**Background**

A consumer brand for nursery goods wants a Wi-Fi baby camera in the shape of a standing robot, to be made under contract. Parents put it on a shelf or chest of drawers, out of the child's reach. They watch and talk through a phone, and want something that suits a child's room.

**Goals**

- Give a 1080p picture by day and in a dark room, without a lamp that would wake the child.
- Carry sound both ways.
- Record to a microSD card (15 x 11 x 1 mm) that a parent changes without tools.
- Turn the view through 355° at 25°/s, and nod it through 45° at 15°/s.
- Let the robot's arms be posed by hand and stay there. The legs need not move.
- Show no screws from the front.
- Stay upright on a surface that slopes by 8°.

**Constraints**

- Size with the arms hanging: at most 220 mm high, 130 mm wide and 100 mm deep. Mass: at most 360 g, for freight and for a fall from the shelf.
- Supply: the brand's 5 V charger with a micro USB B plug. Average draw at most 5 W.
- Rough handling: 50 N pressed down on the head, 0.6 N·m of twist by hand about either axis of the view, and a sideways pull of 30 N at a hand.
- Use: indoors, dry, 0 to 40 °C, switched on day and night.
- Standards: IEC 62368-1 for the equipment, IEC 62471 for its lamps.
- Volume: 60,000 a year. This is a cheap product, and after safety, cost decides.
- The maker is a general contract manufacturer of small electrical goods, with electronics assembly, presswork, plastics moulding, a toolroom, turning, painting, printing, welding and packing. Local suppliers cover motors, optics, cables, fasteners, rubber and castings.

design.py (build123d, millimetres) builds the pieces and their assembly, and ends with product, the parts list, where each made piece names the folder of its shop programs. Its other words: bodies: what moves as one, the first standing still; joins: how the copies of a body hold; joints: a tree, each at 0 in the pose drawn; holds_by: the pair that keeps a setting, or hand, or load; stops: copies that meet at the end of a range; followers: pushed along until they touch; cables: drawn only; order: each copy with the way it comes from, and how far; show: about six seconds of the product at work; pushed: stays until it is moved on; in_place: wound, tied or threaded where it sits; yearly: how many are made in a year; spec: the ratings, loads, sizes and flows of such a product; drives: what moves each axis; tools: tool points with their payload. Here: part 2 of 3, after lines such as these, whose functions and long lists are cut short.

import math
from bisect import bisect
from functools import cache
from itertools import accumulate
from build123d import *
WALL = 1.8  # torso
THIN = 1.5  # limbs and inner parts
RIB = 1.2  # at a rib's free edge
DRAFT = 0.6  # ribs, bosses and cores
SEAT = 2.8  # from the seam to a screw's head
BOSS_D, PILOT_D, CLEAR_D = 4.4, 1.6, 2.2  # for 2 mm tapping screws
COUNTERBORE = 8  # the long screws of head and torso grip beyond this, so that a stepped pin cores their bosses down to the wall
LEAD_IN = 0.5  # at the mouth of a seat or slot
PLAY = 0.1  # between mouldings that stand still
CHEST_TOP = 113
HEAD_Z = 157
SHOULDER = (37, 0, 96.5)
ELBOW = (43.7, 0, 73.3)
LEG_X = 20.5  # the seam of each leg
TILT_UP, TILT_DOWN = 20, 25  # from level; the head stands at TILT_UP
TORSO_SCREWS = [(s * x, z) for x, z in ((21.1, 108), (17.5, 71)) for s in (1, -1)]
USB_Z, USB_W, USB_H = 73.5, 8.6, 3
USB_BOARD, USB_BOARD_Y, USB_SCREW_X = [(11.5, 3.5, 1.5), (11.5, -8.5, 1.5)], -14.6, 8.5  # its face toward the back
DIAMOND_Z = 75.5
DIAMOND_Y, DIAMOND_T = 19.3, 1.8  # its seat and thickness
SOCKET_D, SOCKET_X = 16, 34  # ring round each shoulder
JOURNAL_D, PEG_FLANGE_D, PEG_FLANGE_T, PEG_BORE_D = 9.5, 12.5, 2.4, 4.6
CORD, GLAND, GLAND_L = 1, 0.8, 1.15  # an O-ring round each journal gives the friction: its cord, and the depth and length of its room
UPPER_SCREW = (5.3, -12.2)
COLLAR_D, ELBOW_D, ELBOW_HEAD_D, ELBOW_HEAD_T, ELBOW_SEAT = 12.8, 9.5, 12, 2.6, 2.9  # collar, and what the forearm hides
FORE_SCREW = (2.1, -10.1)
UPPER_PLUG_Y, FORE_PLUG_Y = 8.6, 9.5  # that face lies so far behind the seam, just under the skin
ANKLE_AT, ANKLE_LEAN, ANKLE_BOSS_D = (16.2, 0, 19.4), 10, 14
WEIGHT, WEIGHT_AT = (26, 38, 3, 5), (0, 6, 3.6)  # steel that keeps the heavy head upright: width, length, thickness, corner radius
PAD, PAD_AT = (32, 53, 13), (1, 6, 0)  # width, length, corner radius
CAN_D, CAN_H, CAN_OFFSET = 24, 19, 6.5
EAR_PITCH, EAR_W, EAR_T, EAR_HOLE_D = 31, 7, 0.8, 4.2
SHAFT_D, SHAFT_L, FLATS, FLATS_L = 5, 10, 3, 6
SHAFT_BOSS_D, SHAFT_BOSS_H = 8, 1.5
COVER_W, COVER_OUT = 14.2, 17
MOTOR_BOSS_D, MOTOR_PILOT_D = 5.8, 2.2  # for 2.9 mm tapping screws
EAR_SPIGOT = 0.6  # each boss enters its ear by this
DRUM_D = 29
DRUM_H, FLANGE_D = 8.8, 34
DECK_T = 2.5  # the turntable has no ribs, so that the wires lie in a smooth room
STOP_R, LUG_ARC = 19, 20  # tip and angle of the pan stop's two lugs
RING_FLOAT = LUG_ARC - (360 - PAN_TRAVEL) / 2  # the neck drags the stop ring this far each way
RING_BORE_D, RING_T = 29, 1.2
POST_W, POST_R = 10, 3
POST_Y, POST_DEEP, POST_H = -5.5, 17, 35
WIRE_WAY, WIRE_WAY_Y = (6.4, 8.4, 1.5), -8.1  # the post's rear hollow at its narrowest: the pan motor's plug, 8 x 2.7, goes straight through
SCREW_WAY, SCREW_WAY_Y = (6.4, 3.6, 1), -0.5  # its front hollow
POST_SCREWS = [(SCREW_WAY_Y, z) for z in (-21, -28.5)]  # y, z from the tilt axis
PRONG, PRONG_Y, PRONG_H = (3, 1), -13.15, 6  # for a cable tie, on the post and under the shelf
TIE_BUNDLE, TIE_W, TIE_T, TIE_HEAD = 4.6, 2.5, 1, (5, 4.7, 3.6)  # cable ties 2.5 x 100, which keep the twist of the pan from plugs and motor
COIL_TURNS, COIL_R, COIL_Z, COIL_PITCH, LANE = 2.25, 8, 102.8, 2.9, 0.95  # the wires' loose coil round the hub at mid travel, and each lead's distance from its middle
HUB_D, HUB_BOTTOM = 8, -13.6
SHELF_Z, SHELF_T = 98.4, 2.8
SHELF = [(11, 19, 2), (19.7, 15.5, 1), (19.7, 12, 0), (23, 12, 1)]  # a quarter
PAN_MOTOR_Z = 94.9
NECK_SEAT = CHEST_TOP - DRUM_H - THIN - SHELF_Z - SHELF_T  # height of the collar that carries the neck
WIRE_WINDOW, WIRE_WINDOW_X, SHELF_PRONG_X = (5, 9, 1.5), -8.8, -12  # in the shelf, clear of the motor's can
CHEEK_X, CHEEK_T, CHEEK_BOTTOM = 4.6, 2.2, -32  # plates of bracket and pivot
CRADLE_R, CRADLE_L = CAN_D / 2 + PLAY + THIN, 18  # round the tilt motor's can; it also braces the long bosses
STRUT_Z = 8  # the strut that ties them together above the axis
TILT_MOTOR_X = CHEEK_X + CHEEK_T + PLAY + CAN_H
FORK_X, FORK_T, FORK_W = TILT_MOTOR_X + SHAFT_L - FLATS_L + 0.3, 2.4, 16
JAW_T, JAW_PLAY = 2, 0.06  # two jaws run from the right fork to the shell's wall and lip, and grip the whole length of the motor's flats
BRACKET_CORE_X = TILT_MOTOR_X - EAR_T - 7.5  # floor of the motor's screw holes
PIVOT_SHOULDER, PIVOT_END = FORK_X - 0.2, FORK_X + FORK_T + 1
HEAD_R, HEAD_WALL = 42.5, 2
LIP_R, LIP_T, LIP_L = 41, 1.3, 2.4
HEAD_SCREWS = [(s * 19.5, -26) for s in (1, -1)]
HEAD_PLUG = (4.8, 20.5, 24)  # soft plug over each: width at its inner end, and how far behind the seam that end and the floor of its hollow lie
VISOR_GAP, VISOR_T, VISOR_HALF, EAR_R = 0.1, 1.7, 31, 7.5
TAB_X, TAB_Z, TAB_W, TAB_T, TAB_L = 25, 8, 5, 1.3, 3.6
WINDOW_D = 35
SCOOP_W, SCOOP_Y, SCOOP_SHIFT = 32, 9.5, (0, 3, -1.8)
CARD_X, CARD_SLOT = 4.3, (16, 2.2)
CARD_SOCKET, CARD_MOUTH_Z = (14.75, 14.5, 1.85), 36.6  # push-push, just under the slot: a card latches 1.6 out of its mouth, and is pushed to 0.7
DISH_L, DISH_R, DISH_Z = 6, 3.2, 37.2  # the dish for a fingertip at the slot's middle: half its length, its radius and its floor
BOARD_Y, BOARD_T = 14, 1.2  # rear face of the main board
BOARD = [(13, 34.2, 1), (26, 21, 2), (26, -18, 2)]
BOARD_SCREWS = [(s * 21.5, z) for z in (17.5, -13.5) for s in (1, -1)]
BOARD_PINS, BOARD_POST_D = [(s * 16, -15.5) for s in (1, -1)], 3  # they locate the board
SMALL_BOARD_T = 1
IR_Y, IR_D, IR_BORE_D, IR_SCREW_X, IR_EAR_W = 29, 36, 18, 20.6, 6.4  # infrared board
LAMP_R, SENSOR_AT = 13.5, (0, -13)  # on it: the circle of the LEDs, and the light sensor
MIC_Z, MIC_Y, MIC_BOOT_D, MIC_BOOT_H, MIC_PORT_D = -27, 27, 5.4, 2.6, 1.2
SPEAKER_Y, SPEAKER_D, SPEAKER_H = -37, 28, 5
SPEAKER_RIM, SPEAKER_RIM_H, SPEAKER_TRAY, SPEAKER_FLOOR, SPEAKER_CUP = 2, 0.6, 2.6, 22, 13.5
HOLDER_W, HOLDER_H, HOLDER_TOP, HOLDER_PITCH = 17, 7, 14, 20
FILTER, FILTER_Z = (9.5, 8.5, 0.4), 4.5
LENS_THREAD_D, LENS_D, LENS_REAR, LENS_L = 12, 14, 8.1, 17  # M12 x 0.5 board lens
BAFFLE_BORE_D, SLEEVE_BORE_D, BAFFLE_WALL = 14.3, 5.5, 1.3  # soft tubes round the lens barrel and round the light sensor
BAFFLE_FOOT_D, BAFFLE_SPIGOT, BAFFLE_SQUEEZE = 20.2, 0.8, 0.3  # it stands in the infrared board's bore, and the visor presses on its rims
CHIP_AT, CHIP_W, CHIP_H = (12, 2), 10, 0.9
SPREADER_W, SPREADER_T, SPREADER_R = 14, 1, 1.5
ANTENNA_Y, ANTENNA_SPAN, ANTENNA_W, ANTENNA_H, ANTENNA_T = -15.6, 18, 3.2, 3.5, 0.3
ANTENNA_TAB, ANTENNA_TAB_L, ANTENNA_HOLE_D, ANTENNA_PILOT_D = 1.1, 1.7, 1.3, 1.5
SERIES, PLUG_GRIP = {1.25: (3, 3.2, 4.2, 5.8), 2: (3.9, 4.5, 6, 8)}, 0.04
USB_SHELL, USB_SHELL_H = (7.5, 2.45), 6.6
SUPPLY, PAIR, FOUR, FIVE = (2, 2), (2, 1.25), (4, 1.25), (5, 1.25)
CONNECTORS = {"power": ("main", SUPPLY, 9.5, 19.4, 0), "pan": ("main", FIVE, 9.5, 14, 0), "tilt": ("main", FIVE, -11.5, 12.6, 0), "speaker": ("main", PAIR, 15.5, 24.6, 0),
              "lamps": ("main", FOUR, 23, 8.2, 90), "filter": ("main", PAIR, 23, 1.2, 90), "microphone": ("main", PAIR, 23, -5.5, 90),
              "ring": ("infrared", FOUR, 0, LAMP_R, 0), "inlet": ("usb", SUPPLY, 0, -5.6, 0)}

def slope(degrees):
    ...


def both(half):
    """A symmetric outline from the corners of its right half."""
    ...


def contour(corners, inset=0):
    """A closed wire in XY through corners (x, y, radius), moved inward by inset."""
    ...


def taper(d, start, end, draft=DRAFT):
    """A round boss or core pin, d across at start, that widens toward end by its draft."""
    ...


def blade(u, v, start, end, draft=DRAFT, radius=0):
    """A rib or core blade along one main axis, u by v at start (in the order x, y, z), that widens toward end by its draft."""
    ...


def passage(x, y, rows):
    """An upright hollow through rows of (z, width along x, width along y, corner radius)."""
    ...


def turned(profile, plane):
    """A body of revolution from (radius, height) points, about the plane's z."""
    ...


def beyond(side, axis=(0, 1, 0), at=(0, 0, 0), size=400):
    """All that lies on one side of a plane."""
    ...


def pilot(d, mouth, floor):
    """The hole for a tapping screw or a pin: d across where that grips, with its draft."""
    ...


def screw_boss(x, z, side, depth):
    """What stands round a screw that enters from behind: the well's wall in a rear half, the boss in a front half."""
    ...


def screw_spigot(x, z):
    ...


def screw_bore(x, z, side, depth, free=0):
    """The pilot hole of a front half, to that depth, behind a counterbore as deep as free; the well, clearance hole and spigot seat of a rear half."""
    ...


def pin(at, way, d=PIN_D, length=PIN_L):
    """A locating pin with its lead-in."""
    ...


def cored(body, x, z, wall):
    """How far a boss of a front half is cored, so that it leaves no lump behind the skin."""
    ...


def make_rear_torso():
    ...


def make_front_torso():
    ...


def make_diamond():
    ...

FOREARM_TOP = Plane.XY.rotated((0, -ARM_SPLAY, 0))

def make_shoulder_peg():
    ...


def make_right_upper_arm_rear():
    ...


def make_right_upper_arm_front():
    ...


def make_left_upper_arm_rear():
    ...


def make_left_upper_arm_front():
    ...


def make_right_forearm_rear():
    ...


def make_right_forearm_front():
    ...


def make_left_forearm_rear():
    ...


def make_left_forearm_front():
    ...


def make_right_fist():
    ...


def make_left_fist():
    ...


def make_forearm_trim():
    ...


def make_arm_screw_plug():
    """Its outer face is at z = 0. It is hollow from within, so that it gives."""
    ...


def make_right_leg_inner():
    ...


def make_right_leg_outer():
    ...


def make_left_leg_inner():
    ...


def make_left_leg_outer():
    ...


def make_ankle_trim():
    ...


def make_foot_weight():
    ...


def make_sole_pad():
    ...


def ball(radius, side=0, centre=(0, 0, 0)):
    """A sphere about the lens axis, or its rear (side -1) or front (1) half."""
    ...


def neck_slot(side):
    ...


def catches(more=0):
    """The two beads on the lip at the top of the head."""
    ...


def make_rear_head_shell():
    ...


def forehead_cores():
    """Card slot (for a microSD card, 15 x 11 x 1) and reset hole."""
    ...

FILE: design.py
def card_dish():
    """The dish in which a fingertip pushes the card home."""
    with BuildPart() as dish:
        with BuildSketch(Plane((CARD_X, BOARD_Y - CARD_SOCKET[2] / 2, DISH_Z + DISH_R))):
            Ellipse(DISH_L, DISH_R)
            split(bisect_by=Plane.XZ)
        revolve(axis=Axis((0, BOARD_Y - CARD_SOCKET[2] / 2, DISH_Z + DISH_R), (1, 0, 0)))
    return dish.part


def under_dish():
    """The wall follows the dish inward."""
    y = SCOOP_Y - THIN / 2
    return blade(2 * DISH_L + THIN, 4, (CARD_X - THIN / 2, y, CARD_MOUTH_Z + 1.9), (CARD_X - THIN / 2, y + 12, CARD_MOUTH_Z + 1.9)) & beyond(1, (0, 1, 1), (0, y + 2, CARD_MOUTH_Z + PLAY))


def card_socket_way():
    """The card socket comes straight in under the slot."""
    z = CARD_MOUTH_Z + PLAY - 2
    return blade(CARD_SOCKET[0] + 6 * PLAY, 4, (CARD_X, BOARD_Y, z), (CARD_X, 0, z))


def scoop_prism(more=0):
    return blade(SCOOP_W + 2 * more, 30, (0, SCOOP_Y - more, 35), (0, HEAD_R, 35), -1 if more else 1, radius=2)


def visor_tab(s, more=0):
    y = math.sqrt(HEAD_R ** 2 - TAB_X ** 2 - TAB_Z ** 2)
    return [blade(TAB_T + 2 * more, TAB_W + 2 * more, (s * TAB_X, y - TAB_L - 5 * more, z), (s * TAB_X, y + 5, z)) for z in (TAB_Z, -TAB_Z)]


@cache
def make_front_head_shell():
    inner, far = HEAD_R - HEAD_WALL, HEAD_R
    fork, jaw = FORK_X + FORK_T / 2, (FLATS + JAW_T) / 2 - PLAY
    with BuildPart() as room:
        add(ball(inner, 1))
        add(taper(2 * (LIP_R - LIP_T), (0, 0, 0), (0, far, 0), -2), mode=Mode.INTERSECT)  # root of the lip
        add(scoop_prism(THIN) - ball(inner + 0.3, 0, SCOOP_SHIFT), mode=Mode.SUBTRACT)  # wall under the scoop
        ribs = [screw_boss(x, z, 1, far) for x, z in HEAD_SCREWS]
        ribs += [taper(BOSS_D, (x, BOARD_Y + BOARD_T, z), (x, far, z)) for x, z in BOARD_SCREWS]
        ribs += [taper(BOARD_POST_D, (x, BOARD_Y + BOARD_T, z), (x, far, z)) for x, z in BOARD_PINS]
        ribs.append(under_dish())
        ribs.append(taper(MIC_BOOT_D + 2 * RIB, (0, MIC_Y - MIC_BOOT_H, MIC_Z), (0, far, MIC_Z)))
        for s in (1, -1):
            x = s * fork
            ribs.append(taper(BOSS_D, (s * IR_SCREW_X, IR_Y + SMALL_BOARD_T, 0), (s * IR_SCREW_X, far, 0)))
            ribs.append(blade(FORK_T, FORK_W, (x, 0, 0), (x, far, 0), 0.5))
            ribs.append(blade(12, JAW_T, (fork + 6, 0, s * jaw), (fork + 6, far, s * jaw), 0.5))
        ribs.append(blade(12, RIB, (-fork - 6, SHAFT_D / 2 + 1, 0), (-fork - 6, far, 0), 0.5))
        add(ribs, mode=Mode.SUBTRACT)
    with BuildPart() as shell:
        add(ball(HEAD_R, 1))
        add(scoop_prism() - ball(HEAD_R, 0, SCOOP_SHIFT), mode=Mode.SUBTRACT)
        add(room.part, mode=Mode.SUBTRACT)
        add(turned([(LIP_R - LIP_T, 0), (LIP_R, 0), (LIP_R - 0.05, LIP_L - 0.3), (LIP_R - 0.3, LIP_L), (LIP_R - LIP_T + 0.04, LIP_L)], Plane((0, 0, 0), z_dir=(0, -1, 0))))
        add(catches())
        add([screw_spigot(x, z) for x, z in HEAD_SCREWS])
        add([pin((x, BOARD_Y + BOARD_T, z), (0, -1, 0)) for x, z in BOARD_PINS])
        tie = LIP_R - LIP_T / 2 - fork  # the lip ties the tips of the jaws together
        add([blade(tie, JAW_T, (fork + tie / 2, 0, s * jaw), (fork + tie / 2, 0.1 - LIP_L, s * jaw), -0.5) for s in (1, -1)])
        for s in (1, -1):  # forks: the right one grips the motor's flats, the left one runs on the pivot
            add(blade(FORK_T, FORK_W, (s * fork, 0, 0), (s * fork, -SHAFT_D / 2, 0), -0.5))
            w = (FLATS + JAW_PLAY if s > 0 else SHAFT_D + 0.2) / 2
            with BuildSketch(Plane.YZ.offset(s * (FORK_X - 1))):
                Polygon((-SHAFT_D / 2, w + 0.4), (0.5 - SHAFT_D / 2, w), (SHAFT_D / 2 + 0.05, w), (SHAFT_D / 2 + 0.05, -w), (0.5 - SHAFT_D / 2, -w), (-SHAFT_D / 2, -w - 0.4), align=None)
            extrude(amount=s * (FLATS_L + 1.5), mode=Mode.SUBTRACT)
        add([neck_slot(1), taper(WINDOW_D, (0, 33, 0), (0, far + 1, 0), 1), *forehead_cores()], mode=Mode.SUBTRACT)
        add([card_dish(), card_socket_way()], mode=Mode.SUBTRACT)
        add(visor_tab(1, 2 * PLAY) + visor_tab(-1, 2 * PLAY), mode=Mode.SUBTRACT)
        holes = [screw_bore(x, z, 1, cored(ball(HEAD_R), x, z, HEAD_WALL), COUNTERBORE) for x, z in HEAD_SCREWS]
        holes += [pilot(PILOT_D, (x, BOARD_Y + BOARD_T, z), (x, cored(ball(HEAD_R), x, z, HEAD_WALL), z)) for x, z in BOARD_SCREWS]
        holes += [pilot(PILOT_D, (s * IR_SCREW_X, IR_Y + SMALL_BOARD_T, 0), (s * IR_SCREW_X, IR_Y + SMALL_BOARD_T + 4.8, 0)) for s in (1, -1)]
        r = MIC_BOOT_D / 2
        holes.append(turned([(0, -MIC_BOOT_H), (r + 0.3, -MIC_BOOT_H), (r, 0.4 - MIC_BOOT_H), (r, 0), (r - 1, 0), (r - 1.1, 1.6), (MIC_PORT_D / 2, 3), (MIC_PORT_D / 2, 9), (0, 9)],
                            Plane((0, MIC_Y, MIC_Z), z_dir=(0, 1, 0))))
        add(holes, mode=Mode.SUBTRACT)
    return shell.part


def visor_dome(radius):
    """A ball that runs on straight behind the ears, so that it draws off its core."""
    with BuildPart() as dome:
        with BuildSketch():
            with BuildLine():
                lean = math.radians(1)
                edge = (radius * math.cos(lean), radius * math.sin(lean))
                RadiusArc((0, radius), edge, radius)
                Polyline(edge, (edge[0] + 12 * math.tan(lean), edge[1] - 12), (0, edge[1] - 12), (0, radius))
            make_face()
        revolve(axis=Axis.Y)
    return dome.part.rotate(Axis.Y, 90)


@cache
def make_visor():
    inner = HEAD_R + VISOR_GAP
    spread = math.radians(VISOR_HALF) - math.asin(EAR_R / (inner + VISOR_T))
    with BuildPart() as visor:
        add(visor_dome(inner + VISOR_T))
        with BuildPart(mode=Mode.SUBTRACT):
            add(visor_dome(inner))
            add(visor_tab(1) + visor_tab(-1), mode=Mode.SUBTRACT)
        with BuildSketch(Plane.YZ):
            with BuildLine():
                y, z = -EAR_R * math.sin(spread), EAR_R * math.cos(spread)
                tip = (y + 60 * math.cos(spread), z + 60 * math.sin(spread))
                ThreePointArc((y, z), (-EAR_R, 0), (y, -z))
                Polyline((y, z), tip, (tip[0], -tip[1]), (y, -z))
            make_face()
        extrude(amount=50, both=True, mode=Mode.INTERSECT)
    return visor.part


def make_head_screw_plug():
    """It lies along its well's axis, with x away from the lens axis. Its face follows the ball, so one moulding fits both wells."""
    d, end, floor = HEAD_PLUG
    with BuildPart() as plug:
        add(taper(d, (0, 0, end), (0, 0, HEAD_R)))
        add(ball(HEAD_R - 2 * PLAY, 0, (-math.hypot(*HEAD_SCREWS[0]), 0, 0)), mode=Mode.INTERSECT)
        add(taper(2, (0, 0, floor), (0, 0, end - 1)), mode=Mode.SUBTRACT)
    return plug.part


# ================================================================ neck
def post(more=0):
    """The post's outside, from the turntable's crown up."""
    lean = 2 * POST_H * slope(0.5)
    return blade(POST_W - lean, POST_DEEP - lean + 2 * more, (0, POST_Y, POST_H), (0, POST_Y, -0.6), 0.5, POST_R - lean / 2)


def post_channels():
    """Two hollows with a web between them, so that the screws clamp on three walls and the wires run clear of them. The wires' opens downward in a bell mouth."""
    (u, v, r), top, waist = WIRE_WAY, POST_H + PRONG_H + 1, -WALL / 2
    up, down = (top - waist) * slope(0.5), -HUB_BOTTOM * slope(0.5)
    rows = [(top, u + 2 * up, v + 2 * up, r + up), (waist, u, v, r), (-DECK_T - 0.2, u + 2 * r, v + 0.04, 2 * r), (HUB_BOTTOM - 1, u + 2 * (r + down), v + 0.04 + 2 * down, 2 * r + down)]
    return [passage(0, WIRE_WAY_Y, rows), blade(*SCREW_WAY[:2], (0, SCREW_WAY_Y, 0), (0, SCREW_WAY_Y, top), 0.5, SCREW_WAY[2])]


def post_holes(s):
    return [taper(CLEAR_D, (s * 2, y, HEAD_Z - CHEST_TOP + z), (s * 40, y, HEAD_Z - CHEST_TOP + z), 0) for y, z in POST_SCREWS]


def sector(inner, outer, z0, z1, arc, middle):
    """A piece of a ring about z, arc degrees wide round the direction middle."""
    face = Face(Wire.make_polygon([(inner, 0, z0), (outer, 0, z0), (outer, 0, z1), (inner, 0, z1)]))
    return Solid.revolve(face, arc, Axis.Z).rotate(Axis.Z, middle - arc / 2)


def ear_boss(seat, root):
    """A boss for one of a motor's ears, with a spigot that locates it."""
    way = Vector(seat) - Vector(root)
    return [taper(MOTOR_BOSS_D, seat, root), taper(EAR_HOLE_D - PLAY, seat, Vector(seat) + way.normalized() * EAR_SPIGOT, -DRAFT)]


@cache
def make_neck_post():
    r, foot = DRUM_D / 2, -DRUM_H - THIN
    with BuildPart() as neck:
        with BuildSketch(Plane.XZ):  # turntable, drum, flange and hub
            Polygon((0, 0), (r - 3, 0), (r - 0.5, -0.2), (r - 0.1, -0.7), (r + 0.08, -DRUM_H), (FLANGE_D / 2, -DRUM_H), (FLANGE_D / 2, foot), (r - THIN + 0.1, foot),
                    (r - THIN - 0.1, -DECK_T - 0.3), (r - THIN - 0.4, -DECK_T), (HUB_D / 2 + 0.4, -DECK_T), (HUB_D / 2 + 0.1, -DECK_T - 0.3), (HUB_D / 2 - 0.1, HUB_BOTTOM), (0, HUB_BOTTOM),
                    align=None)
        revolve(axis=Axis.Z)
        add([post(), sector(FLANGE_D / 2 - 0.5, STOP_R, foot, -DRUM_H, LUG_ARC, 0)])
        add(blade(*PRONG, (0, PRONG_Y, POST_H), (0, PRONG_Y, POST_H + PRONG_H), -0.5))
        add([*post_channels(), *post_holes(1), *post_holes(-1)], mode=Mode.SUBTRACT)
        with BuildSketch(Plane.XY.offset(HUB_BOTTOM)):  # socket for the motor's shaft: 5 mm with flats 3 across
            Circle(SHAFT_D / 2 + 0.08)
            Rectangle(FLATS + 0.14, 2 * SHAFT_D, mode=Mode.INTERSECT)
        extrude(amount=FLATS_L, taper=DRAFT, mode=Mode.SUBTRACT)
        add(taper(FLATS - 0.5, (0, 0, -DECK_T), (0, 0, HUB_BOTTOM), 1), mode=Mode.SUBTRACT)
        add(turned([(0, 0), (SHAFT_D / 2 + 0.4, 0), (FLATS / 2 - 0.3, 0.8), (0, 0.8)], Plane.XY.offset(HUB_BOTTOM)), mode=Mode.SUBTRACT)
    return neck.part


def make_stop_ring():
    """It floats under the neck's flange. Its lug is dragged by the neck's until its key meets the end of the shelf's slot."""
    with BuildPart() as ring:
        with BuildSketch():
            Circle(FLANGE_D / 2)
            Circle(RING_BORE_D / 2, mode=Mode.SUBTRACT)
        extrude(amount=RING_T)
        add(sector(FLANGE_D / 2 - 0.1, STOP_R, -THIN, RING_T, LUG_ARC, 180))  # key
        add(sector(FLANGE_D / 2 + 0.3, STOP_R, RING_T, NECK_SEAT + THIN - 0.1, LUG_ARC, 180))  # lug
    return ring.part


@cache
def make_motor_shelf():
    with BuildPart() as shelf:
        with BuildSketch():
            add(Face(contour(both(SHELF + [(x, -y, r) for x, y, r in reversed(SHELF)]))))
            Circle(HUB_D / 2 + 0.6, mode=Mode.SUBTRACT)
        extrude(amount=SHELF_T)
        u, v, r = WIRE_WINDOW
        add(passage(WIRE_WINDOW_X, 0, [(0, u, v, r), (SHELF_T / 2, u + 0.04, v + 0.04, r + 0.02), (SHELF_T, u + 2 * LEAD_IN, v + 4 * LEAD_IN, r + 2 * LEAD_IN)]), mode=Mode.SUBTRACT)
        add(blade(*PRONG[::-1], (SHELF_PRONG_X, 0, -PRONG_H), (SHELF_PRONG_X, 0, 0), 0.5))
        r = RING_BORE_D / 2 - 2 * PLAY  # the collar that carries the neck and centres the stop ring, and the slot for that ring's key
        add(turned([(r - THIN, 0), (r, 0), (r, NECK_SEAT - 0.3), (r - 0.3, NECK_SEAT), (r - THIN, NECK_SEAT)], Plane.XY.offset(SHELF_T)))
        add(sector(FLANGE_D / 2 - 0.5, STOP_R + 0.4, 0, SHELF_T, LUG_ARC + 2 * RING_FLOAT, 180), mode=Mode.SUBTRACT)
        for s in (1, -1):
            x, y, z = CAN_OFFSET, s * EAR_PITCH / 2, PAN_MOTOR_Z - SHELF_Z
            add(ear_boss((x, y, z), (x, y, 0)))
            add(pilot(MOTOR_PILOT_D, (x, y, z - EAR_SPIGOT), (x, y, SHELF_T)), mode=Mode.SUBTRACT)
    return shelf.part


def cheek(s, centre, radius):
    """The plate and two flanges with which bracket (s = 1) and pivot (-1) embrace the post."""
    top, deep = CHEST_TOP + POST_H - HEAD_Z, POST_DEEP + 2 * RIB + 0.6
    with BuildPart() as plate:
        with BuildSketch(Plane.YZ.offset(s * CHEEK_X)):
            with Locations((POST_Y, CHEEK_BOTTOM / 2)):
                RectangleRounded(deep, -CHEEK_BOTTOM, 1)
            with Locations((centre, 0)):
                Circle(radius)
        extrude(amount=s * CHEEK_T)
        z = (top + CHEEK_BOTTOM) / 2
        add(blade(deep - 0.2, top - CHEEK_BOTTOM - 2.4, (s * 1.2, POST_Y, z), (s * CHEEK_X, POST_Y, z), 1))
        add(post(0.05).moved(Pos(0, 0, CHEST_TOP - HEAD_Z)), mode=Mode.SUBTRACT)
    return plate.part


def bracket_cores():
    """The two long bosses are hollow from behind."""
    return [taper(MOTOR_BOSS_D - 2.6, (BRACKET_CORE_X, -CAN_OFFSET, z), (CHEEK_X, -CAN_OFFSET, z)) for z in (EAR_PITCH / 2, -EAR_PITCH / 2)]


@cache
def make_tilt_bracket():
    face = CHEEK_X + CHEEK_T
    with BuildPart() as bracket:
        add(cheek(1, -CAN_OFFSET, CRADLE_R))
        with BuildSketch(Plane.YZ.offset(CHEEK_X)):
            with Locations((-CAN_OFFSET, EAR_PITCH / 2 - 3)):
                SlotCenterToCenter(6, EAR_W + 0.6, rotation=90)
        extrude(amount=CHEEK_T)
        with BuildSketch(Plane.YZ.offset(face)):  # cradle for the can, open at the wire cover
            with Locations((-CAN_OFFSET, 0)):
                Circle(CRADLE_R)
                Circle(CAN_D / 2 + PLAY, mode=Mode.SUBTRACT)
                Rectangle(CAN_D, COVER_W + 1, align=(Align.MAX, Align.CENTER), mode=Mode.SUBTRACT)
        extrude(amount=CRADLE_L, taper=DRAFT)
        for s in (1, -1):
            x, y, z = TILT_MOTOR_X - EAR_T, -CAN_OFFSET, s * EAR_PITCH / 2
            add(ear_boss((x, y, z), (face, y, z)))
            add(pilot(MOTOR_PILOT_D, (x + EAR_SPIGOT, y, z), (BRACKET_CORE_X, y, z)), mode=Mode.SUBTRACT)
        add(taper(BOSS_D, (-CHEEK_X, 0, STRUT_Z), (CHEEK_X, 0, STRUT_Z)))
        add(pilot(PILOT_D, (-CHEEK_X, 0, STRUT_Z), (CHEEK_X, 0, STRUT_Z)), mode=Mode.SUBTRACT)
        add(bracket_cores(), mode=Mode.SUBTRACT)
        for y, z in POST_SCREWS:
            add(taper(BOSS_D, (face + 4.2, y, z), (face, y, z)))
            add(pilot(PILOT_D, (CHEEK_X - 0.5, y, z), (face + 5, y, z)), mode=Mode.SUBTRACT)
    return bracket.part


PIVOT_AXIS = Plane((0, 0, 0), z_dir=(-1, 0, 0))


def pivot_stub(inset=0):
    """The cone and the journal on which the head's left fork runs."""
    r, shoulder, end = SHAFT_D / 2 - inset, PIVOT_SHOULDER - inset, PIVOT_END - inset
    face = CHEEK_X + (CHEEK_T if not inset else 0)
    return turned([(0, face), (5.5 - inset, face), (3.8 - inset, shoulder), (r, shoulder), (r, end - 0.4), (r - 0.4, end), (0, end)], PIVOT_AXIS)


@cache
def make_idle_pivot():
    with BuildPart() as pivot:
        add(cheek(-1, -2.5, 9))
        with BuildSketch(Plane.YZ.offset(-CHEEK_X)):  # eye for the strut
            with Locations((0, STRUT_Z - 2)):
                SlotCenterToCenter(4, 2 * BOSS_D, rotation=90)
        extrude(amount=-CHEEK_T)
        add(pivot_stub())
        add(turned([(0, 4), (4, 4), (2.3, PIVOT_SHOULDER - THIN), (1.1, PIVOT_SHOULDER - THIN), (1, PIVOT_END - THIN), (0, PIVOT_END - THIN)], PIVOT_AXIS), mode=Mode.SUBTRACT)
        add([taper(CLEAR_D, (0, y, z), (-CHEEK_X - CHEEK_T, y, z), 0) for y, z in [*POST_SCREWS, (0, STRUT_Z)]], mode=Mode.SUBTRACT)
    return pivot.part


# ================================================================ boards and what they carry
BOARD_HOLES = {"main": [*BOARD_SCREWS, (0, HOLDER_PITCH / 2), (0, -HOLDER_PITCH / 2)], "infrared": [(IR_SCREW_X, 0), (-IR_SCREW_X, 0)], "usb": [(USB_SCREW_X, 0), (-USB_SCREW_X, 0)]}
ANTENNA_FEET = [(s * ANTENNA_SPAN / 2, ANTENNA_Y) for s in (-1, 1)]


def make_main_board():
    with BuildPart() as board:
        with BuildSketch():
            add(Face(contour(both(BOARD))))
            with Locations(BOARD_HOLES["main"] + BOARD_PINS):
                Circle(CLEAR_D / 2, mode=Mode.SUBTRACT)
            with Locations(ANTENNA_FEET):
                Circle(ANTENNA_HOLE_D / 2, mode=Mode.SUBTRACT)
        extrude(amount=BOARD_T)
    return board.part


def make_infrared_board():
    with BuildPart() as board:
        with BuildSketch() as ring:
            Circle(IR_D / 2)
            SlotCenterToCenter(2 * IR_SCREW_X, IR_EAR_W)
            fillet([v for v in ring.vertices() if abs(math.hypot(v.X, v.Y) - IR_D / 2) < 0.01], 1.5)
            Circle(IR_BORE_D / 2, mode=Mode.SUBTRACT)
            with Locations(BOARD_HOLES["infrared"]):
                Circle(CLEAR_D / 2, mode=Mode.SUBTRACT)
        extrude(amount=SMALL_BOARD_T)
    return board.part


def make_usb_board():
    with BuildPart() as board:
        with BuildSketch():
            add(Face(contour(both(USB_BOARD))))
            with Locations(BOARD_HOLES["usb"]):
                Circle(CLEAR_D / 2, mode=Mode.SUBTRACT)
        extrude(amount=SMALL_BOARD_T)
    return board.part


def make_antenna():
    half, t = ANTENNA_SPAN / 2 + ANTENNA_T / 2, ANTENNA_T
    with BuildPart() as antenna:
        with BuildSketch(Plane.XZ) as bridge:
            with Locations((0, ANTENNA_H)):
                Rectangle(2 * half, ANTENNA_H + ANTENNA_TAB_L, align=(Align.CENTER, Align.MAX))
            fillet(bridge.vertices().group_by(Axis.Y)[-1], 2 * t)
            with BuildSketch(mode=Mode.SUBTRACT) as under:
                with Locations((0, ANTENNA_H - t)):
                    Rectangle(2 * (half - t), 10, align=(Align.CENTER, Align.MAX))
                fillet(under.vertices().group_by(Axis.Y)[-1], t)
        extrude(amount=ANTENNA_W / 2, both=True)
        with Locations(*[(0, s * (ANTENNA_TAB / 2 + 2), 0) for s in (1, -1)]):  # solder tabs
            Box(4 * half, 4, 4, align=(Align.CENTER, Align.CENTER, Align.MAX), mode=Mode.SUBTRACT)
        with Locations((0, 0, ANTENNA_H)):
            Hole(ANTENNA_PILOT_D / 2, 1)
    return antenna.part


def make_heat_spreader():
    with BuildPart() as plate:
        with BuildSketch():
            RectangleRounded(SPREADER_W, SPREADER_W, SPREADER_R)
        extrude(amount=SPREADER_T)
    return plate.part


def make_light_baffle():
    """Two soft tubes from the infrared board to the visor keep the lamps' light from the lens and from the light sensor. The lens's tube lies outside its field of 47 degrees."""
    base, (x, y) = IR_Y + SMALL_BOARD_T, SENSOR_AT
    top, bore, spigot = HEAD_R + 1 - base, BAFFLE_BORE_D / 2, IR_BORE_D / 2 + PLAY
    lean = top * slope(0.5)
    with BuildPart() as baffle:
        with BuildSketch(Plane.XZ):
            Polygon((bore + LEAD_IN, -BAFFLE_SPIGOT), (spigot - 0.3, -BAFFLE_SPIGOT), (spigot, 0.3 - BAFFLE_SPIGOT), (spigot, 0), (BAFFLE_FOOT_D / 2, 0), (BAFFLE_FOOT_D / 2 - 0.05, RIB),
                    (bore + BAFFLE_WALL, RIB), (bore + BAFFLE_WALL - lean, top), (bore + lean, top), (bore, 0), align=None)
        revolve(axis=Axis.Z)
        add(taper(SLEEVE_BORE_D + 2 * (BAFFLE_WALL - lean), (x, y, top), (x, y, 0), 0.5))
        web = -bore - BAFFLE_WALL - 0.3
        add(blade(3 * BAFFLE_WALL, 1.6, (x, web, top), (x, web, 0), 0.5))
        add(taper(SLEEVE_BORE_D, (x, y, 0), (x, y, top), 0.5), mode=Mode.SUBTRACT)
        with Locations((0, 0, -base)):
            Sphere(HEAD_R + VISOR_GAP + BAFFLE_SQUEEZE, rotation=(0, 0, 90), mode=Mode.INTERSECT)
    return baffle.part


# ================================================================ bought parts
UP = (Align.CENTER, Align.CENTER, Align.MIN)
DOWN = (Align.CENTER, Align.CENTER, Align.MAX)


@cache
def make_screw(d, length):
    with BuildPart() as screw:
        with BuildSketch(Plane.XZ):
            Polygon((0, -length), (0.1 * d, -length), (d / 2, 0.8 * d - length), (d / 2, 0), (0.95 * d, 0), (0.95 * d, 0.48 * d), (0.65 * d, 0.83 * d), (0, 0.83 * d), align=None)
        revolve(axis=Axis.Z)
        with BuildSketch(Plane.XY.offset(0.83 * d)):  # cross recess
            Rectangle(1.1 * d, 0.25 * d)
            Rectangle(0.25 * d, 1.1 * d)
        extrude(amount=-0.45 * d, mode=Mode.SUBTRACT)
    return screw.part


def make_o_ring(bore):
    with BuildPart() as ring:
        Torus((bore + CORD) / 2, CORD / 2)
    return ring.part


def make_cable_tie():
    """Drawn closed round its bundle, which runs along y, with the tail cut flush."""
    r = TIE_BUNDLE / 2
    with BuildPart() as tie:
        with Locations((-r - TIE_T / 2, 0, -r - TIE_HEAD[2] / 2)):
            Box(*TIE_HEAD)
            fillet(tie.edges().filter_by(Axis.Z), TIE_HEAD[0] / 5)
            fillet(tie.faces().sort_by(Axis.Z)[0].edges(), TIE_T / 3)
            Box(2 * TIE_T, TIE_W + 0.6, TIE_HEAD[2], mode=Mode.SUBTRACT)  # the slot for the tail
            Box(TIE_T, TIE_W, TIE_HEAD[2])
        with BuildSketch(Plane.XZ):
            Circle(r + TIE_T)
            Rectangle(r + TIE_T, r + TIE_T, align=(Align.MAX, Align.MAX))
            Circle(r, mode=Mode.SUBTRACT)
            Rectangle(r, r, align=(Align.MAX, Align.MAX), mode=Mode.SUBTRACT)
        extrude(amount=TIE_W / 2, both=True)
    return tie.part


def make_stepper_case():
    with BuildPart() as motor:
        with Locations((0, -CAN_OFFSET, 0)):
            Cylinder(CAN_D / 2, CAN_H, align=DOWN)
        fillet(motor.edges().group_by(Axis.Z)[0], 0.8)
        with BuildSketch():
            with Locations((0, -CAN_OFFSET)):
                SlotCenterToCenter(EAR_PITCH, EAR_W)
                with GridLocations(EAR_PITCH, 0, 2, 1):
                    Circle(EAR_HOLE_D / 2, mode=Mode.SUBTRACT)
        extrude(amount=-EAR_T)
        Cylinder(SHAFT_BOSS_D / 2, SHAFT_BOSS_H, align=UP)
        Cylinder(SHAFT_D / 2 + 0.05, 12, mode=Mode.SUBTRACT)  # the shaft's bearing
    return motor.part


def make_stepper_cover():
    with BuildPart() as cover:
        with Locations((0, -CAN_OFFSET - COVER_OUT, 0)):
            Box(COVER_W, COVER_OUT, CAN_H - 1, align=(Align.CENTER, Align.MIN, Align.MAX))
        fillet(cover.edges().filter_by(Axis.Z), 1)
        with Locations((0, -CAN_OFFSET, 0)):
            Cylinder(CAN_D / 2, CAN_H, align=DOWN, mode=Mode.SUBTRACT)
    return cover.part


def make_stepper_shaft():
    with BuildPart() as shaft:
        with Locations((0, 0, SHAFT_L)):
            Cylinder(SHAFT_D / 2, SHAFT_L + 5.9, align=DOWN)
            with GridLocations(0, FLATS + SHAFT_D, 1, 2):
                Box(SHAFT_D, SHAFT_D, FLATS_L, align=DOWN, mode=Mode.SUBTRACT)
    return shaft.part

def make_speaker_basket():
    a, b, g = SPEAKER_D / 2 - SPEAKER_RIM - 0.8, SPEAKER_FLOOR / 2, -SPEAKER_RIM_H
    with BuildPart() as basket:
        with BuildSketch(Plane.XZ):
            Polygon((0, -SPEAKER_TRAY), (b, -SPEAKER_TRAY), (a, g), (SPEAKER_D / 2 - SPEAKER_RIM, g), (SPEAKER_D / 2 - SPEAKER_RIM, 0), (SPEAKER_D / 2, 0), (SPEAKER_D / 2, g - 0.5),
                    (a + 0.5, g - 0.5), (b + 0.4, -SPEAKER_TRAY - 0.5), (SPEAKER_CUP / 2, -SPEAKER_TRAY - 0.5), (SPEAKER_CUP / 2, -SPEAKER_H), (0, -SPEAKER_H), align=None)
        revolve(axis=Axis.Z)
        with PolarLocations((SPEAKER_CUP + SPEAKER_FLOOR) / 4, 6):
            Cylinder(1.1, 20, mode=Mode.SUBTRACT)
        with Locations((0, (SPEAKER_CUP + SPEAKER_FLOOR) / 4, -SPEAKER_TRAY - 0.5)):  # solder terminals
            Box(5, 3.6, 0.8, align=DOWN)
    return basket.part


def make_speaker_cone():
    a, g, c, low = SPEAKER_D / 2 - SPEAKER_RIM, -SPEAKER_RIM_H, SPEAKER_CUP * 0.36, 0.6 - SPEAKER_TRAY
    line = [(0, low + 1.2), (c / 2, low + 0.9), (c, low), (a - 2.5, g), (a - 0.02, g)]
    with BuildPart() as cone:
        with BuildSketch(Plane.XZ):
            Polygon(*line, *[(r, h + 0.25) for r, h in reversed(line)], align=None)
        revolve(axis=Axis.Z)
    return cone.part


def make_microphone():
    with BuildPart() as capsule:
        with Locations((0, 0, -0.7)):
            Cylinder(2, 1.5, align=DOWN)
        with Locations((0.8, 0, -2.2), (-0.8, 0, -2.2)):  # solder pads
            Cylinder(0.5, 0.2, align=DOWN)
    return capsule.part


def make_microphone_boot():
    with BuildPart() as boot:
        Cylinder(MIC_BOOT_D / 2 + 0.15, MIC_BOOT_H - 0.4, align=DOWN)
        Cylinder(1, 1, align=DOWN, mode=Mode.SUBTRACT)
        with Locations((0, 0, -0.7)):
            Cylinder(2, MIC_BOOT_H, align=DOWN, mode=Mode.SUBTRACT)
    return boot.part


def make_lens_holder():
    with BuildPart() as holder:
        Box(HOLDER_W, HOLDER_W, HOLDER_H, align=UP)
        fillet(holder.edges().filter_by(Axis.Z), 1.5)
        Cylinder(LENS_D / 2 + 0.3, HOLDER_TOP, align=UP)
        with Locations((HOLDER_W / 2 + 2, 0, 0)):  # the coil that moves the infrared-cut filter
            Box(7, 10, HOLDER_H - 0.5, align=UP)
        with GridLocations(0, HOLDER_PITCH, 1, 2):
            Cylinder(BOSS_D / 2, HOLDER_H - 1, align=UP)
            Cylinder(PILOT_D / 2, HOLDER_H - 1, align=UP, mode=Mode.SUBTRACT)
        Box(HOLDER_W - 3, HOLDER_W - 3, 3.5, align=UP, mode=Mode.SUBTRACT)  # over the sensor
        Box(FILTER[0] - 1.5, FILTER[1] - 1.5, HOLDER_H, align=UP, mode=Mode.SUBTRACT)
        with Locations((0, 0, FILTER_Z)):
            Box(*FILTER, align=UP, mode=Mode.SUBTRACT)
        with Locations((0, 0, HOLDER_H - 1)):
            Cylinder(LENS_THREAD_D / 2, HOLDER_TOP, align=UP, mode=Mode.SUBTRACT)
    return holder.part


def make_filter_glass():
    with BuildPart() as glass:
        with Locations((0, 0, FILTER_Z)):
            Box(*FILTER, align=UP)
    return glass.part


def make_lens_barrel():
    with BuildPart() as barrel:
        with BuildSketch(Plane.XZ):
            r, R = LENS_THREAD_D / 2, LENS_D / 2
            Polygon((3.5, 0), (r, 0), (r, 10), (R, 10), (R, LENS_L), (5.2, LENS_L), (4.6, LENS_L - 1.6), (3.5, LENS_L - 1.6),
                    (3.5, LENS_L - 2.6), (4.3, LENS_L - 2.6), (4.3, 1), (3.5, 1), align=None)
        revolve(axis=Axis.Z)
    return barrel.part


def make_lens_glass():
    with BuildPart() as glass:
        with BuildSketch(Plane.XZ):
            with BuildLine():
                Polyline((0, LENS_L - 0.6), (0, 1), (4.3, 1), (4.3, LENS_L - 2.6), (3.5, LENS_L - 2.6), (3.5, LENS_L - 1.6))
                TangentArc((0, LENS_L - 0.6), (3.5, LENS_L - 1.6), tangent=(1, 0))
            make_face()
        revolve(axis=Axis.Z)
    return glass.part


def make_processor():
    with BuildPart() as chip:
        Box(CHIP_W, CHIP_W, CHIP_H, align=UP)
    return chip.part


def make_usb_socket():
    """Micro USB type B: its mouth is 6.9 x 1.85."""
    w, h = USB_SHELL[0] / 2, USB_SHELL[1] / 2
    shell = both([(w, h, 0.5), (w, -0.2, 0.5), (w - 0.9, -h, 0.5)])
    with BuildPart() as socket:
        extrude(Face(contour(shell)), USB_SHELL_H, dir=(0, 0, 1))
        extrude(Pos(0, 0, USB_SHELL_H) * Face(contour(shell, 0.3)), 3.6, dir=(0, 0, -1), mode=Mode.SUBTRACT)
        with Locations((0, 0.35, 0)):  # tongue
            Box(5, 0.6, USB_SHELL_H - 0.7, align=UP)
    return socket.part


def plug_body(poles, pitch, more=0):
    """What enters a socket, with the key that turns it the right way."""
    ends, deep, _, high = SERIES[pitch]
    with BuildPart() as body:
        with Locations((0, 0, 1)):
            Box(pitch * (poles - 1) + ends - 1.1 + more, deep - 1.2 + more, high - 1, align=UP)
        with Locations((0, deep / 2 - 0.5, 1)):
            Box(0.8 + more, 1 + more, high - 1, align=UP)
    return body.part


@cache
def make_socket(poles, pitch):
    ends, deep, high, _ = SERIES[pitch]
    with BuildPart() as socket:
        Box(pitch * (poles - 1) + ends, deep, high, align=UP)
        add(plug_body(poles, pitch), mode=Mode.SUBTRACT)
    return socket.part


@cache
def make_plug(poles, pitch):
    ends, deep, _, high = SERIES[pitch]
    with BuildPart() as plug:
        add(plug_body(poles, pitch, PLUG_GRIP))
        with Locations((0, 0, high)):  # grip
            Box(pitch * (poles - 1) + ends, deep - 1.2, 0.8, align=DOWN)
    return plug.part


# ================================================================ places
HEAD = Location((0, 0, HEAD_Z), (TILT_UP, 0, 0))
FLIP = Rotation(0, 0, 180)  # takes a right-hand piece that is its own mirror image to the left
RIGHT = {"shoulder": Location(SHOULDER), "elbow": Location(ELBOW), "leg": Location((LEG_X, 0, 0))}
LEFT = {name: Location((-at.position.X, 0, at.position.Z)) for name, at in RIGHT.items()}


def facing(at, way, across=(1, 0, 0)):
    return Plane(at, x_dir=across, z_dir=way).location


def forward(y, x=0, z=0):
    """In the head, with its z along the line of sight."""
    return HEAD * facing((x, y, z), (0, 1, 0), (-1, 0, 0))


BOARDS = {"main": forward(BOARD_Y), "infrared": forward(IR_Y), "usb": facing((0, USB_BOARD_Y + SMALL_BOARD_T, USB_Z), (0, -1, 0))}
PAN_MOTOR = Location((0, 0, PAN_MOTOR_Z), (0, 0, 90))
TILT_MOTOR = facing((TILT_MOTOR_X, 0, HEAD_Z), (1, 0, 0), (0, 0, -1))
SPEAKER = HEAD * facing((0, SPEAKER_Y, 0), (0, -1, 0))
MICROPHONE = forward(MIC_Y, 0, MIC_Z)
HOLDER = forward(BOARD_Y + BOARD_T)
LENS = HOLDER * Pos(0, 0, LENS_REAR)
TIE_OFF = math.sqrt(TIE_BUNDLE ** 2 - PRONG[0] ** 2) / 2 - PRONG[1] / 2 - PLAY / 2  # from a prong to the middle of its tie
POST_TIE, SHELF_TIE = (0, PRONG_Y + TIE_OFF, CHEST_TOP + POST_H + PRONG_H / 2), (SHELF_PRONG_X + TIE_OFF, 0, SHELF_Z - PRONG_H / 2 - 0.4)
TIES = [Location(at, (0, 0, turn)) * Rotation(-90, 0, 0) for at, turn in ((POST_TIE, 35), (SHELF_TIE, -55))]  # each head lies behind its prong


def on_board(board, x, y, angle=0, side=1):
    thickness = BOARD_T if board == "main" else SMALL_BOARD_T
    return BOARDS[board] * Location((x, y, thickness * (side > 0)), (0, 0, angle)) * Rotation(0, 90 - 90 * side, 0)


def connector(name):
    board, _, *place = CONNECTORS[name]
    return on_board(board, *place, -1)


def of_kind(kind):
    return [name for name, entry in CONNECTORS.items() if entry[1] == kind]


def from_behind(x, z):
    return facing((x, -SEAT, z), (0, -1, 0))


if __name__ == "__main__":
    short, medium, usual, long = (make_screw(2, length) for length in (5, 6, 8, 16))
    assembly = Compound(children=[
        Location() * make_front_torso(),  # Front torso-1
        Location() * make_rear_torso(),  # Rear torso-1
        Location((0, DIAMOND_Y, DIAMOND_Z)) * make_diamond(),  # Diamond-1
        *[from_behind(x, z) * long for x, z in TORSO_SCREWS],  # Long screw
        BOARDS["usb"] * make_usb_board(),  # USB board-1
        on_board("usb", 0, 0) * make_usb_socket(),  # USB socket-1
        *[on_board("usb", x, y, 0, -1) * short for x, y in BOARD_HOLES["usb"]],  # Short screw
        Location((0, 0, SHELF_Z)) * make_motor_shelf(),  # Motor shelf-1
        *[at * make_stepper_case() for at in (PAN_MOTOR, TILT_MOTOR)],  # Stepper case
        *[at * make_stepper_cover() for at in (PAN_MOTOR, TILT_MOTOR)],  # Stepper cover
        PAN_MOTOR * make_stepper_shaft(),  # Stepper shaft-1
        TILT_MOTOR * Rotation(0, 0, 90 + TILT_UP) * make_stepper_shaft(),  # Stepper shaft-2
        *[PAN_MOTOR * Location((s * EAR_PITCH / 2, -CAN_OFFSET, -EAR_T), (180, 0, 0)) * make_screw(2.9, 6.5) for s in (1, -1)],  # Motor screw
        *[TILT_MOTOR * Location((s * EAR_PITCH / 2, -CAN_OFFSET, 0)) * make_screw(2.9, 6.5) for s in (1, -1)],  # Motor screw
        Location((0, 0, SHELF_Z + SHELF_T)) * make_stop_ring(),  # Stop ring-1
        Location((0, 0, CHEST_TOP)) * make_neck_post(),  # Neck post-1
        *[at * make_cable_tie() for at in TIES],  # Cable tie
        Location((0, 0, HEAD_Z)) * make_tilt_bracket(),  # Tilt bracket-1
        Location((0, 0, HEAD_Z)) * make_idle_pivot(),  # Idle pivot-1
        *[facing((-CHEEK_X - CHEEK_T, y, HEAD_Z + z), (-1, 0, 0), (0, 1, 0)) * long for y, z in POST_SCREWS],  # Neck screw
        facing((-CHEEK_X - CHEEK_T, 0, HEAD_Z + STRUT_Z), (-1, 0, 0), (0, 1, 0)) * usual,  # Strut screw-1
        HEAD * make_front_head_shell(),  # Front head shell-1
        HEAD * make_rear_head_shell(),  # Rear head shell-1
        HEAD * make_visor(),  # Visor-1
        *[HEAD * from_behind(x, z) * long for x, z in HEAD_SCREWS],  # Long screw
        *[HEAD * facing((x, 0, z), (0, -1, 0), (x, 0, z)) * make_head_screw_plug() for x, z in HEAD_SCREWS],  # Head screw plug
        BOARDS["main"] * make_main_board(),  # Main board-1
        *[on_board("main", x, y, 0, -1) * medium for x, y in BOARD_HOLES["main"]],  # Board screw
        on_board("main", *CHIP_AT, 0, -1) * make_processor(),  # Processor-1
        on_board("main", *CHIP_AT, 0, -1) * Pos(0, 0, CHIP_H) * make_heat_spreader(),  # Heat spreader-1
        on_board("main", 0, ANTENNA_Y) * make_antenna(),  # Antenna-1
        HOLDER * make_lens_holder(),  # Lens holder-1
        HOLDER * make_filter_glass(),  # Filter glass-1
        LENS * make_lens_barrel(),  # Lens barrel-1
        LENS * make_lens_glass(),  # Lens glass-1
        on_board("infrared", 0, 0) * make_light_baffle(),  # Light baffle-1
        BOARDS["infrared"] * make_infrared_board(),  # Infrared board-1
        *[on_board("infrared", x, y, 0, -1) * short for x, y in BOARD_HOLES["infrared"]],  # Short screw
        SPEAKER * make_speaker_basket(),  # Speaker basket-1
        SPEAKER * make_speaker_cone(),  # Speaker cone-1
        MICROPHONE * make_microphone(),  # Microphone-1
        MICROPHONE * make_microphone_boot(),  # Microphone boot-1
        *[connector(name) * make_socket(*SUPPLY) for name in of_kind(SUPPLY)],  # Power socket
        *[connector(name) * make_socket(*PAIR) for name in of_kind(PAIR)],  # Socket 2 pin
        *[connector(name) * make_socket(*FOUR) for name in of_kind(FOUR)],  # Socket 4 pin
        *[connector(name) * make_socket(*FIVE) for name in of_kind(FIVE)],  # Socket 5 pin
        *[connector(name) * make_plug(*SUPPLY) for name in of_kind(SUPPLY)],  # Power plug
        *[connector(name) * make_plug(*PAIR) for name in of_kind(PAIR)],  # Plug 2 pin
        *[connector(name) * make_plug(*FOUR) for name in of_kind(FOUR)],  # Plug 4 pin
        *[connector(name) * make_plug(*FIVE) for name in of_kind(FIVE)],  # Plug 5 pin
        *[turn * RIGHT["shoulder"] * make_shoulder_peg() for turn in (Location(), FLIP)],  # Shoulder peg
        *[facing((s * (SOCKET_X - PLAY - CORD / 2), 0, SHOULDER[2]), (s, 0, 0), (0, 1, 0)) * make_o_ring(JOURNAL_D) for s in (1, -1)],  # Shoulder O-ring
        *[turn * RIGHT["elbow"] * FOREARM_TOP.offset(-CORD / 2).location * make_o_ring(ELBOW_D) for turn in (Location(), FLIP)],  # Elbow O-ring
        RIGHT["shoulder"] * make_right_upper_arm_front(),  # Right upper arm front-1
        RIGHT["shoulder"] * make_right_upper_arm_rear(),  # Right upper arm rear-1
        LEFT["shoulder"] * make_left_upper_arm_front(),  # Left upper arm front-1
        LEFT["shoulder"] * make_left_upper_arm_rear(),  # Left upper arm rear-1
        *[from_behind(s * (SHOULDER[0] + UPPER_SCREW[0]), SHOULDER[2] + UPPER_SCREW[1]) * usual for s in (1, -1)],  # Shell screw
        RIGHT["elbow"] * make_right_forearm_front(),  # Right forearm front-1
        RIGHT["elbow"] * make_right_forearm_rear(),  # Right forearm rear-1
        LEFT["elbow"] * make_left_forearm_front(),  # Left forearm front-1
        LEFT["elbow"] * make_left_forearm_rear(),  # Left forearm rear-1
        *[from_behind(s * (ELBOW[0] + FORE_SCREW[0]), ELBOW[2] + FORE_SCREW[1]) * usual for s in (1, -1)],  # Shell screw
        *[facing((s * (at[0] + screw[0]), -y, at[2] + screw[1]), (0, -1, 0)) * make_arm_screw_plug()
          for at, screw, y in ((SHOULDER, UPPER_SCREW, UPPER_PLUG_Y), (ELBOW, FORE_SCREW, FORE_PLUG_Y)) for s in (1, -1)],  # Arm screw plug
        RIGHT["elbow"] * make_right_fist(),  # Right fist-1
        LEFT["elbow"] * make_left_fist(),  # Left fist-1
        *[turn * RIGHT["elbow"] * make_forearm_trim() for turn in (Location(), FLIP)],  # Forearm trim
        RIGHT["leg"] * make_right_leg_inner(),  # Right leg inner-1
        RIGHT["leg"] * make_right_leg_outer(),  # Right leg outer-1
        LEFT["leg"] * make_left_leg_inner(),  # Left leg inner-1
        LEFT["leg"] * make_left_leg_outer(),  # Left leg outer-1
        *[turn * RIGHT["leg"] * Location(ANKLE_AT) * make_ankle_trim() for turn in (Location(), FLIP)],  # Ankle trim
        *[at["leg"] * Location(WEIGHT_AT) * make_foot_weight() for at in (RIGHT, LEFT)],  # Foot weight
        *[Location((s * (LEG_X + PAD_AT[0]), PAD_AT[1], 0)) * make_sole_pad() for s in (1, -1)],  # Sole pad
    ])


# ================================================================ the product
SIGHT = (0, math.cos(math.radians(TILT_UP)), math.sin(math.radians(TILT_UP)))
BEHIND = tuple(-v for v in SIGHT)
TWIN, PHASES = ("red", "black"), ("red", "orange", "yellow", "pink", "blue")
HANDS = (("Right", "right", 1, 1), ("Left", "left", -1, 2))  # piece name, joint name, side, copy number
TORSO = {1: "Front torso-1", -1: "Rear torso-1"}
STEPPER = "geared stepper motor 24BYJ48, 5 V, 64:1, 70 ohm a phase, can 24 x 19, with its friction clutch (slips at 0.06 to 0.12 N m)"
SPEAKER_UNIT = "small loudspeaker 28 x 5, 8 ohm, 1 W"
MICROPHONE_UNIT = "electret microphone 4 x 1.5, -42 dB, in a rubber boot"
HOLDER_UNIT = "M12 lens holder with switched infrared-cut filter, 3.3 V coil"
LENS_UNIT = "board lens 3.6 mm f/2, M12 x 0.5"


def made(name, material="ABS", finish="white plastic"):
    return {name: {"folder": name.lower().replace(" ", "_"), "material": material, "finish": finish}}


def bought(name, what, material, finish, grams, **more):
    return {name: {"bought": what, "material": material, "finish": finish, "grams": grams, **more}}


def housing(part, kind):
    """The name of a socket or plug of that kind."""
    return f"Power {part.lower()}" if kind == SUPPLY else f"{part} {kind[0]} pin"


def socket(name, part="Socket"):
    kind = CONNECTORS[name][1]
    return f"{housing(part, kind)}-{of_kind(kind).index(name) + 1}"


def plug(name):
    return socket(name, "Plug")


def copies(name, first, last):
    return [f"{name}-{k}" for k in range(first, last + 1)]


def put(names, way=None, travel=20):
    return {"put": names if isinstance(names, list) else [names], **({"from": list(way), "travel": travel} if way else {})}


def lead(d, colours, *points):
    """Wires side by side through (body, place, point, direction), the last two in that place's coordinates."""
    wires, across = [{"d": d, "finish": f"{colour} plastic", "through": []} for colour in colours], Vector(1, 0.3, 0.2)
    radius = d / 2 / math.sin(math.pi / len(wires))
    for body, place, at, way in points:
        at, tip = (place * Pos(at)).position, (place * Pos(Vector(at) + Vector(way).normalized())).position
        way = tip - at
        across = (across - way * across.dot(way)).normalized()
        for k, wire in enumerate(wires):
            spot = at + across.rotate(Axis((0, 0, 0), way), 360 * k / len(wires)) * radius
            wire["through"].append([body, [round(v, 2) for v in spot], [round(v, 3) for v in way]])
    return wires


def out_of(name, body="head"):
    return body, connector(name), (0, 0, SERIES[CONNECTORS[name][1][1]][3]), (0, 0, 1)


def into(name):
    return *out_of(name)[:3], (0, 0, -1)


def round_the_edge(name):
    """From the lens side, between the main board's edge and the left fork, to a plug on the board's rear."""
    _, (_, pitch), x, z, _ = CONNECTORS[name]
    gap, y = (BOARD[-1][0] + FORK_X) / 2, BOARD_Y - SERIES[pitch][3]
    return [("head", HEAD, (-gap, BOARD_Y + 2, z), (0, -1, 0)), ("head", HEAD, (-gap, y, z), (0, -1, 0)), ("head", HEAD, (-(gap + x) / 2, y - (gap - x) / 2, z), (1, 0, 0)), into(name)]


HERE = Location()


def through_neck(s):
    """Through the tie under the shelf and its window, in a loose coil round the hub, and up the post into the second tie; s picks the outer or the inner lane.
    Both leads are fine-stranded (0.05 mm) and wrapped together in cloth tape from tie to tie. The coil is 113 mm long at its middle: the pan winds it from 1.75 turns of radius 10.3
    to 2.75 turns of radius 6.5, in a room from radius 4.1 to 12.8, and so strains the strands by 0.14 %."""
    r, quarters, x, y = COIL_R + s * LANE, round(4 * COIL_TURNS), SHELF_TIE[0] + 0.8, POST_TIE[1] + 0.8
    points = [("body", HERE, (x, -s * LANE, SHELF_TIE[2] + up), (0, 0, 1)) for up in (-TIE_W, TIE_W / 2)]
    points.append(("body", HERE, (x + 0.2 - 0.4 * s * LANE, -1.2 - s * LANE, SHELF_Z + SHELF_T - 0.8), (0.15, -0.65, 1)))
    for k in range(1, quarters):
        a = math.radians(180 + 90 * k)
        points.append(("body" if k < quarters / 2 else "neck", HERE, (r * math.cos(a), r * math.sin(a), COIL_Z + COIL_PITCH * max(k - 1.5, 0) / 4),
                       (-math.sin(a), math.cos(a), COIL_PITCH / (2 * math.pi * r))))
    lane = WIRE_WAY_Y - s * LANE
    return [*points, ("neck", HERE, (-0.58 * r, -0.8 * r, CHEST_TOP - DECK_T - 1.9), (1, -0.55, 0.25)), ("neck", HERE, (0, lane, CHEST_TOP + 0.5), (0, 0, 1)),
            ("neck", HERE, (s * LANE, lane - 1, CHEST_TOP + POST_H / 2), (0, 0, 1)), *[("neck", HERE, (s * LANE, y, POST_TIE[2] + up), (0, 0, 1)) for up in (-TIE_W / 2, PRONG_H / 2)]]


product = {
    "name": "Robot-shaped Wi-Fi baby camera",
    "yearly": 60000,
    "pieces": {
        **made("Front torso"), **made("Rear torso"), **made("Diamond", finish="black plastic"), **made("Motor shelf"),
        **made("Stop ring", "acetal (POM)"), **made("Neck post"), **made("Tilt bracket"), **made("Idle pivot", "acetal (POM)"),
        **made("Front head shell"), **made("Rear head shell"), **made("Visor", "PC", "black plastic"),
        **made("Shoulder peg", "acetal (POM)"), **made("Forearm trim", finish="black plastic"), **made("Ankle trim", finish="black plastic"),
        **{name: entry for hand, *_ in HANDS for part in ("upper arm front", "upper arm rear", "forearm front", "forearm rear", "leg inner", "leg outer")
           for name, entry in made(f"{hand} {part}").items()},
        **made("Right fist", finish="black plastic"), **made("Left fist", finish="black plastic"),
        **made("Head screw plug", "TPE"), **made("Arm screw plug", "TPE"),
        **made("Foot weight", "steel DC01", "zinc steel"), **made("Sole pad", "rubber", "light grey rubber"), **made("Light baffle", "TPE", "black rubber"),
        **made("Antenna", "nickel silver", "nickel silver"), **made("Heat spreader", "aluminium 1050-H14", "aluminium"),
        **made("Main board", "FR4", "black"), **made("Infrared board", "FR4", "black"), **made("USB board", "FR4", "black"),
        "Shell screw": {"bought": "TAPPING 2x8", "finish": "blackened steel"},
        "Long screw": {"bought": "TAPPING 2x16", "finish": "blackened steel"},
        "Board screw": {"bought": "TAPPING 2x6"},
        "Short screw": {"bought": "TAPPING 2x5"},
        "Neck screw": {"bought": "TAPPING 2x16"},
        "Strut screw": {"bought": "TAPPING 2x8"},
        "Motor screw": {"bought": "TAPPING 2.9x6.5"},
        **bought("Cable tie", "cable tie 2.5 x 100, nylon, 80 N", "pa66", "natural white nylon", 0.3, flexible=True),
        "Shoulder O-ring": {"bought": f"ORING {JOURNAL_D}x{CORD}"},
        "Elbow O-ring": {"bought": f"ORING {ELBOW_D}x{CORD}"},
        **bought("Stepper case", STEPPER, "zinc steel", "zinc steel", 27), **bought("Stepper cover", STEPPER, "ABS", "blue plastic", 1),
        **bought("Stepper shaft", STEPPER, "brass", "brass", 2),
        **bought("Speaker basket", SPEAKER_UNIT, "zinc steel", "zinc steel", 5.3), **bought("Speaker cone", SPEAKER_UNIT, "polyester film", "black", 0.16),
        **bought("Microphone", MICROPHONE_UNIT, "aluminium", "aluminium", 0.1), **bought("Microphone boot", MICROPHONE_UNIT, "rubber", "black rubber", 0.05),
        **bought("Lens holder", HOLDER_UNIT, "PC", "black plastic", 4, threads=[{"male": False, "d": LENS_THREAD_D, "pitch": 0.5, "from": [0, 0, HOLDER_TOP], "to": [0, 0, HOLDER_H - 1]}]),
        **bought("Filter glass", HOLDER_UNIT, "glass", "clear", 0.06),
        **bought("Lens barrel", LENS_UNIT, "PC", "black plastic", 2, threads=[{"male": True, "d": LENS_THREAD_D, "pitch": 0.5, "from": [0, 0, 10], "to": [0, 0, 0]}]),
        **bought("Lens glass", LENS_UNIT, "glass", "clear", 1.5),
        **bought("Processor", "1080p video processor chip with 64 MB of memory, QFN-88 10 x 10, 0.6 W", "epoxy", "black plastic", 0.3),
        **bought("USB socket", "micro USB B socket, upright, 5 V 1.8 A", "stainless steel", "blackened steel", 0.3),
        **{name: entry for (poles, pitch), amps in ((SUPPLY, 2), (PAIR, 1), (FOUR, 1), (FIVE, 1)) for part in ("Socket", "Plug")
           for name, entry in bought(housing(part, (poles, pitch)), f"keyed wire-to-board {part.lower()}, {pitch} mm pitch, {poles} pins, {amps} A", "PA6", "#e8e0c8 plastic",
                                     round(0.02 * poles * pitch ** 2, 2)).items()},
    },
    "bodies": {
        "body": ["Front torso-1"],
        "neck": ["Neck post-1", "Stepper shaft-1", "Tilt bracket-1", "Idle pivot-1", *copies("Neck screw", 1, 2), "Stepper case-2", "Stepper cover-2", *copies("Motor screw", 3, 4),
                 "Strut screw-1", "Cable tie-1"],
        "stop ring": ["Stop ring-1"],
        "head": ["Front head shell-1", "Rear head shell-1", "Visor-1", "Stepper shaft-2", *copies("Long screw", 5, 6), *copies("Head screw plug", 1, 2), "Main board-1", *copies("Board screw", 1, 6), "Processor-1",
                 "Heat spreader-1", "Antenna-1", "Lens holder-1", "Filter glass-1", "Lens barrel-1", "Lens glass-1", "Light baffle-1", "Infrared board-1", *copies("Short screw", 3, 4),
                 "Speaker basket-1", "Speaker cone-1", "Microphone-1", "Microphone boot-1", *[part(name) for name in CONNECTORS if name != "inlet" for part in (socket, plug)]],
        **{f"{hand} upper arm": [f"Shoulder peg-{k}", f"{Hand} upper arm front-1", f"{Hand} upper arm rear-1", f"Shell screw-{k}", f"Arm screw plug-{k}", f"Shoulder O-ring-{k}", f"Elbow O-ring-{k}"]
           for Hand, hand, _, k in HANDS},
        **{f"{hand} forearm": [f"{Hand} forearm front-1", f"{Hand} forearm rear-1", f"{Hand} fist-1", f"Forearm trim-{k}", f"Shell screw-{2 + k}", f"Arm screw plug-{2 + k}"] for Hand, hand, _, k in HANDS},
    },
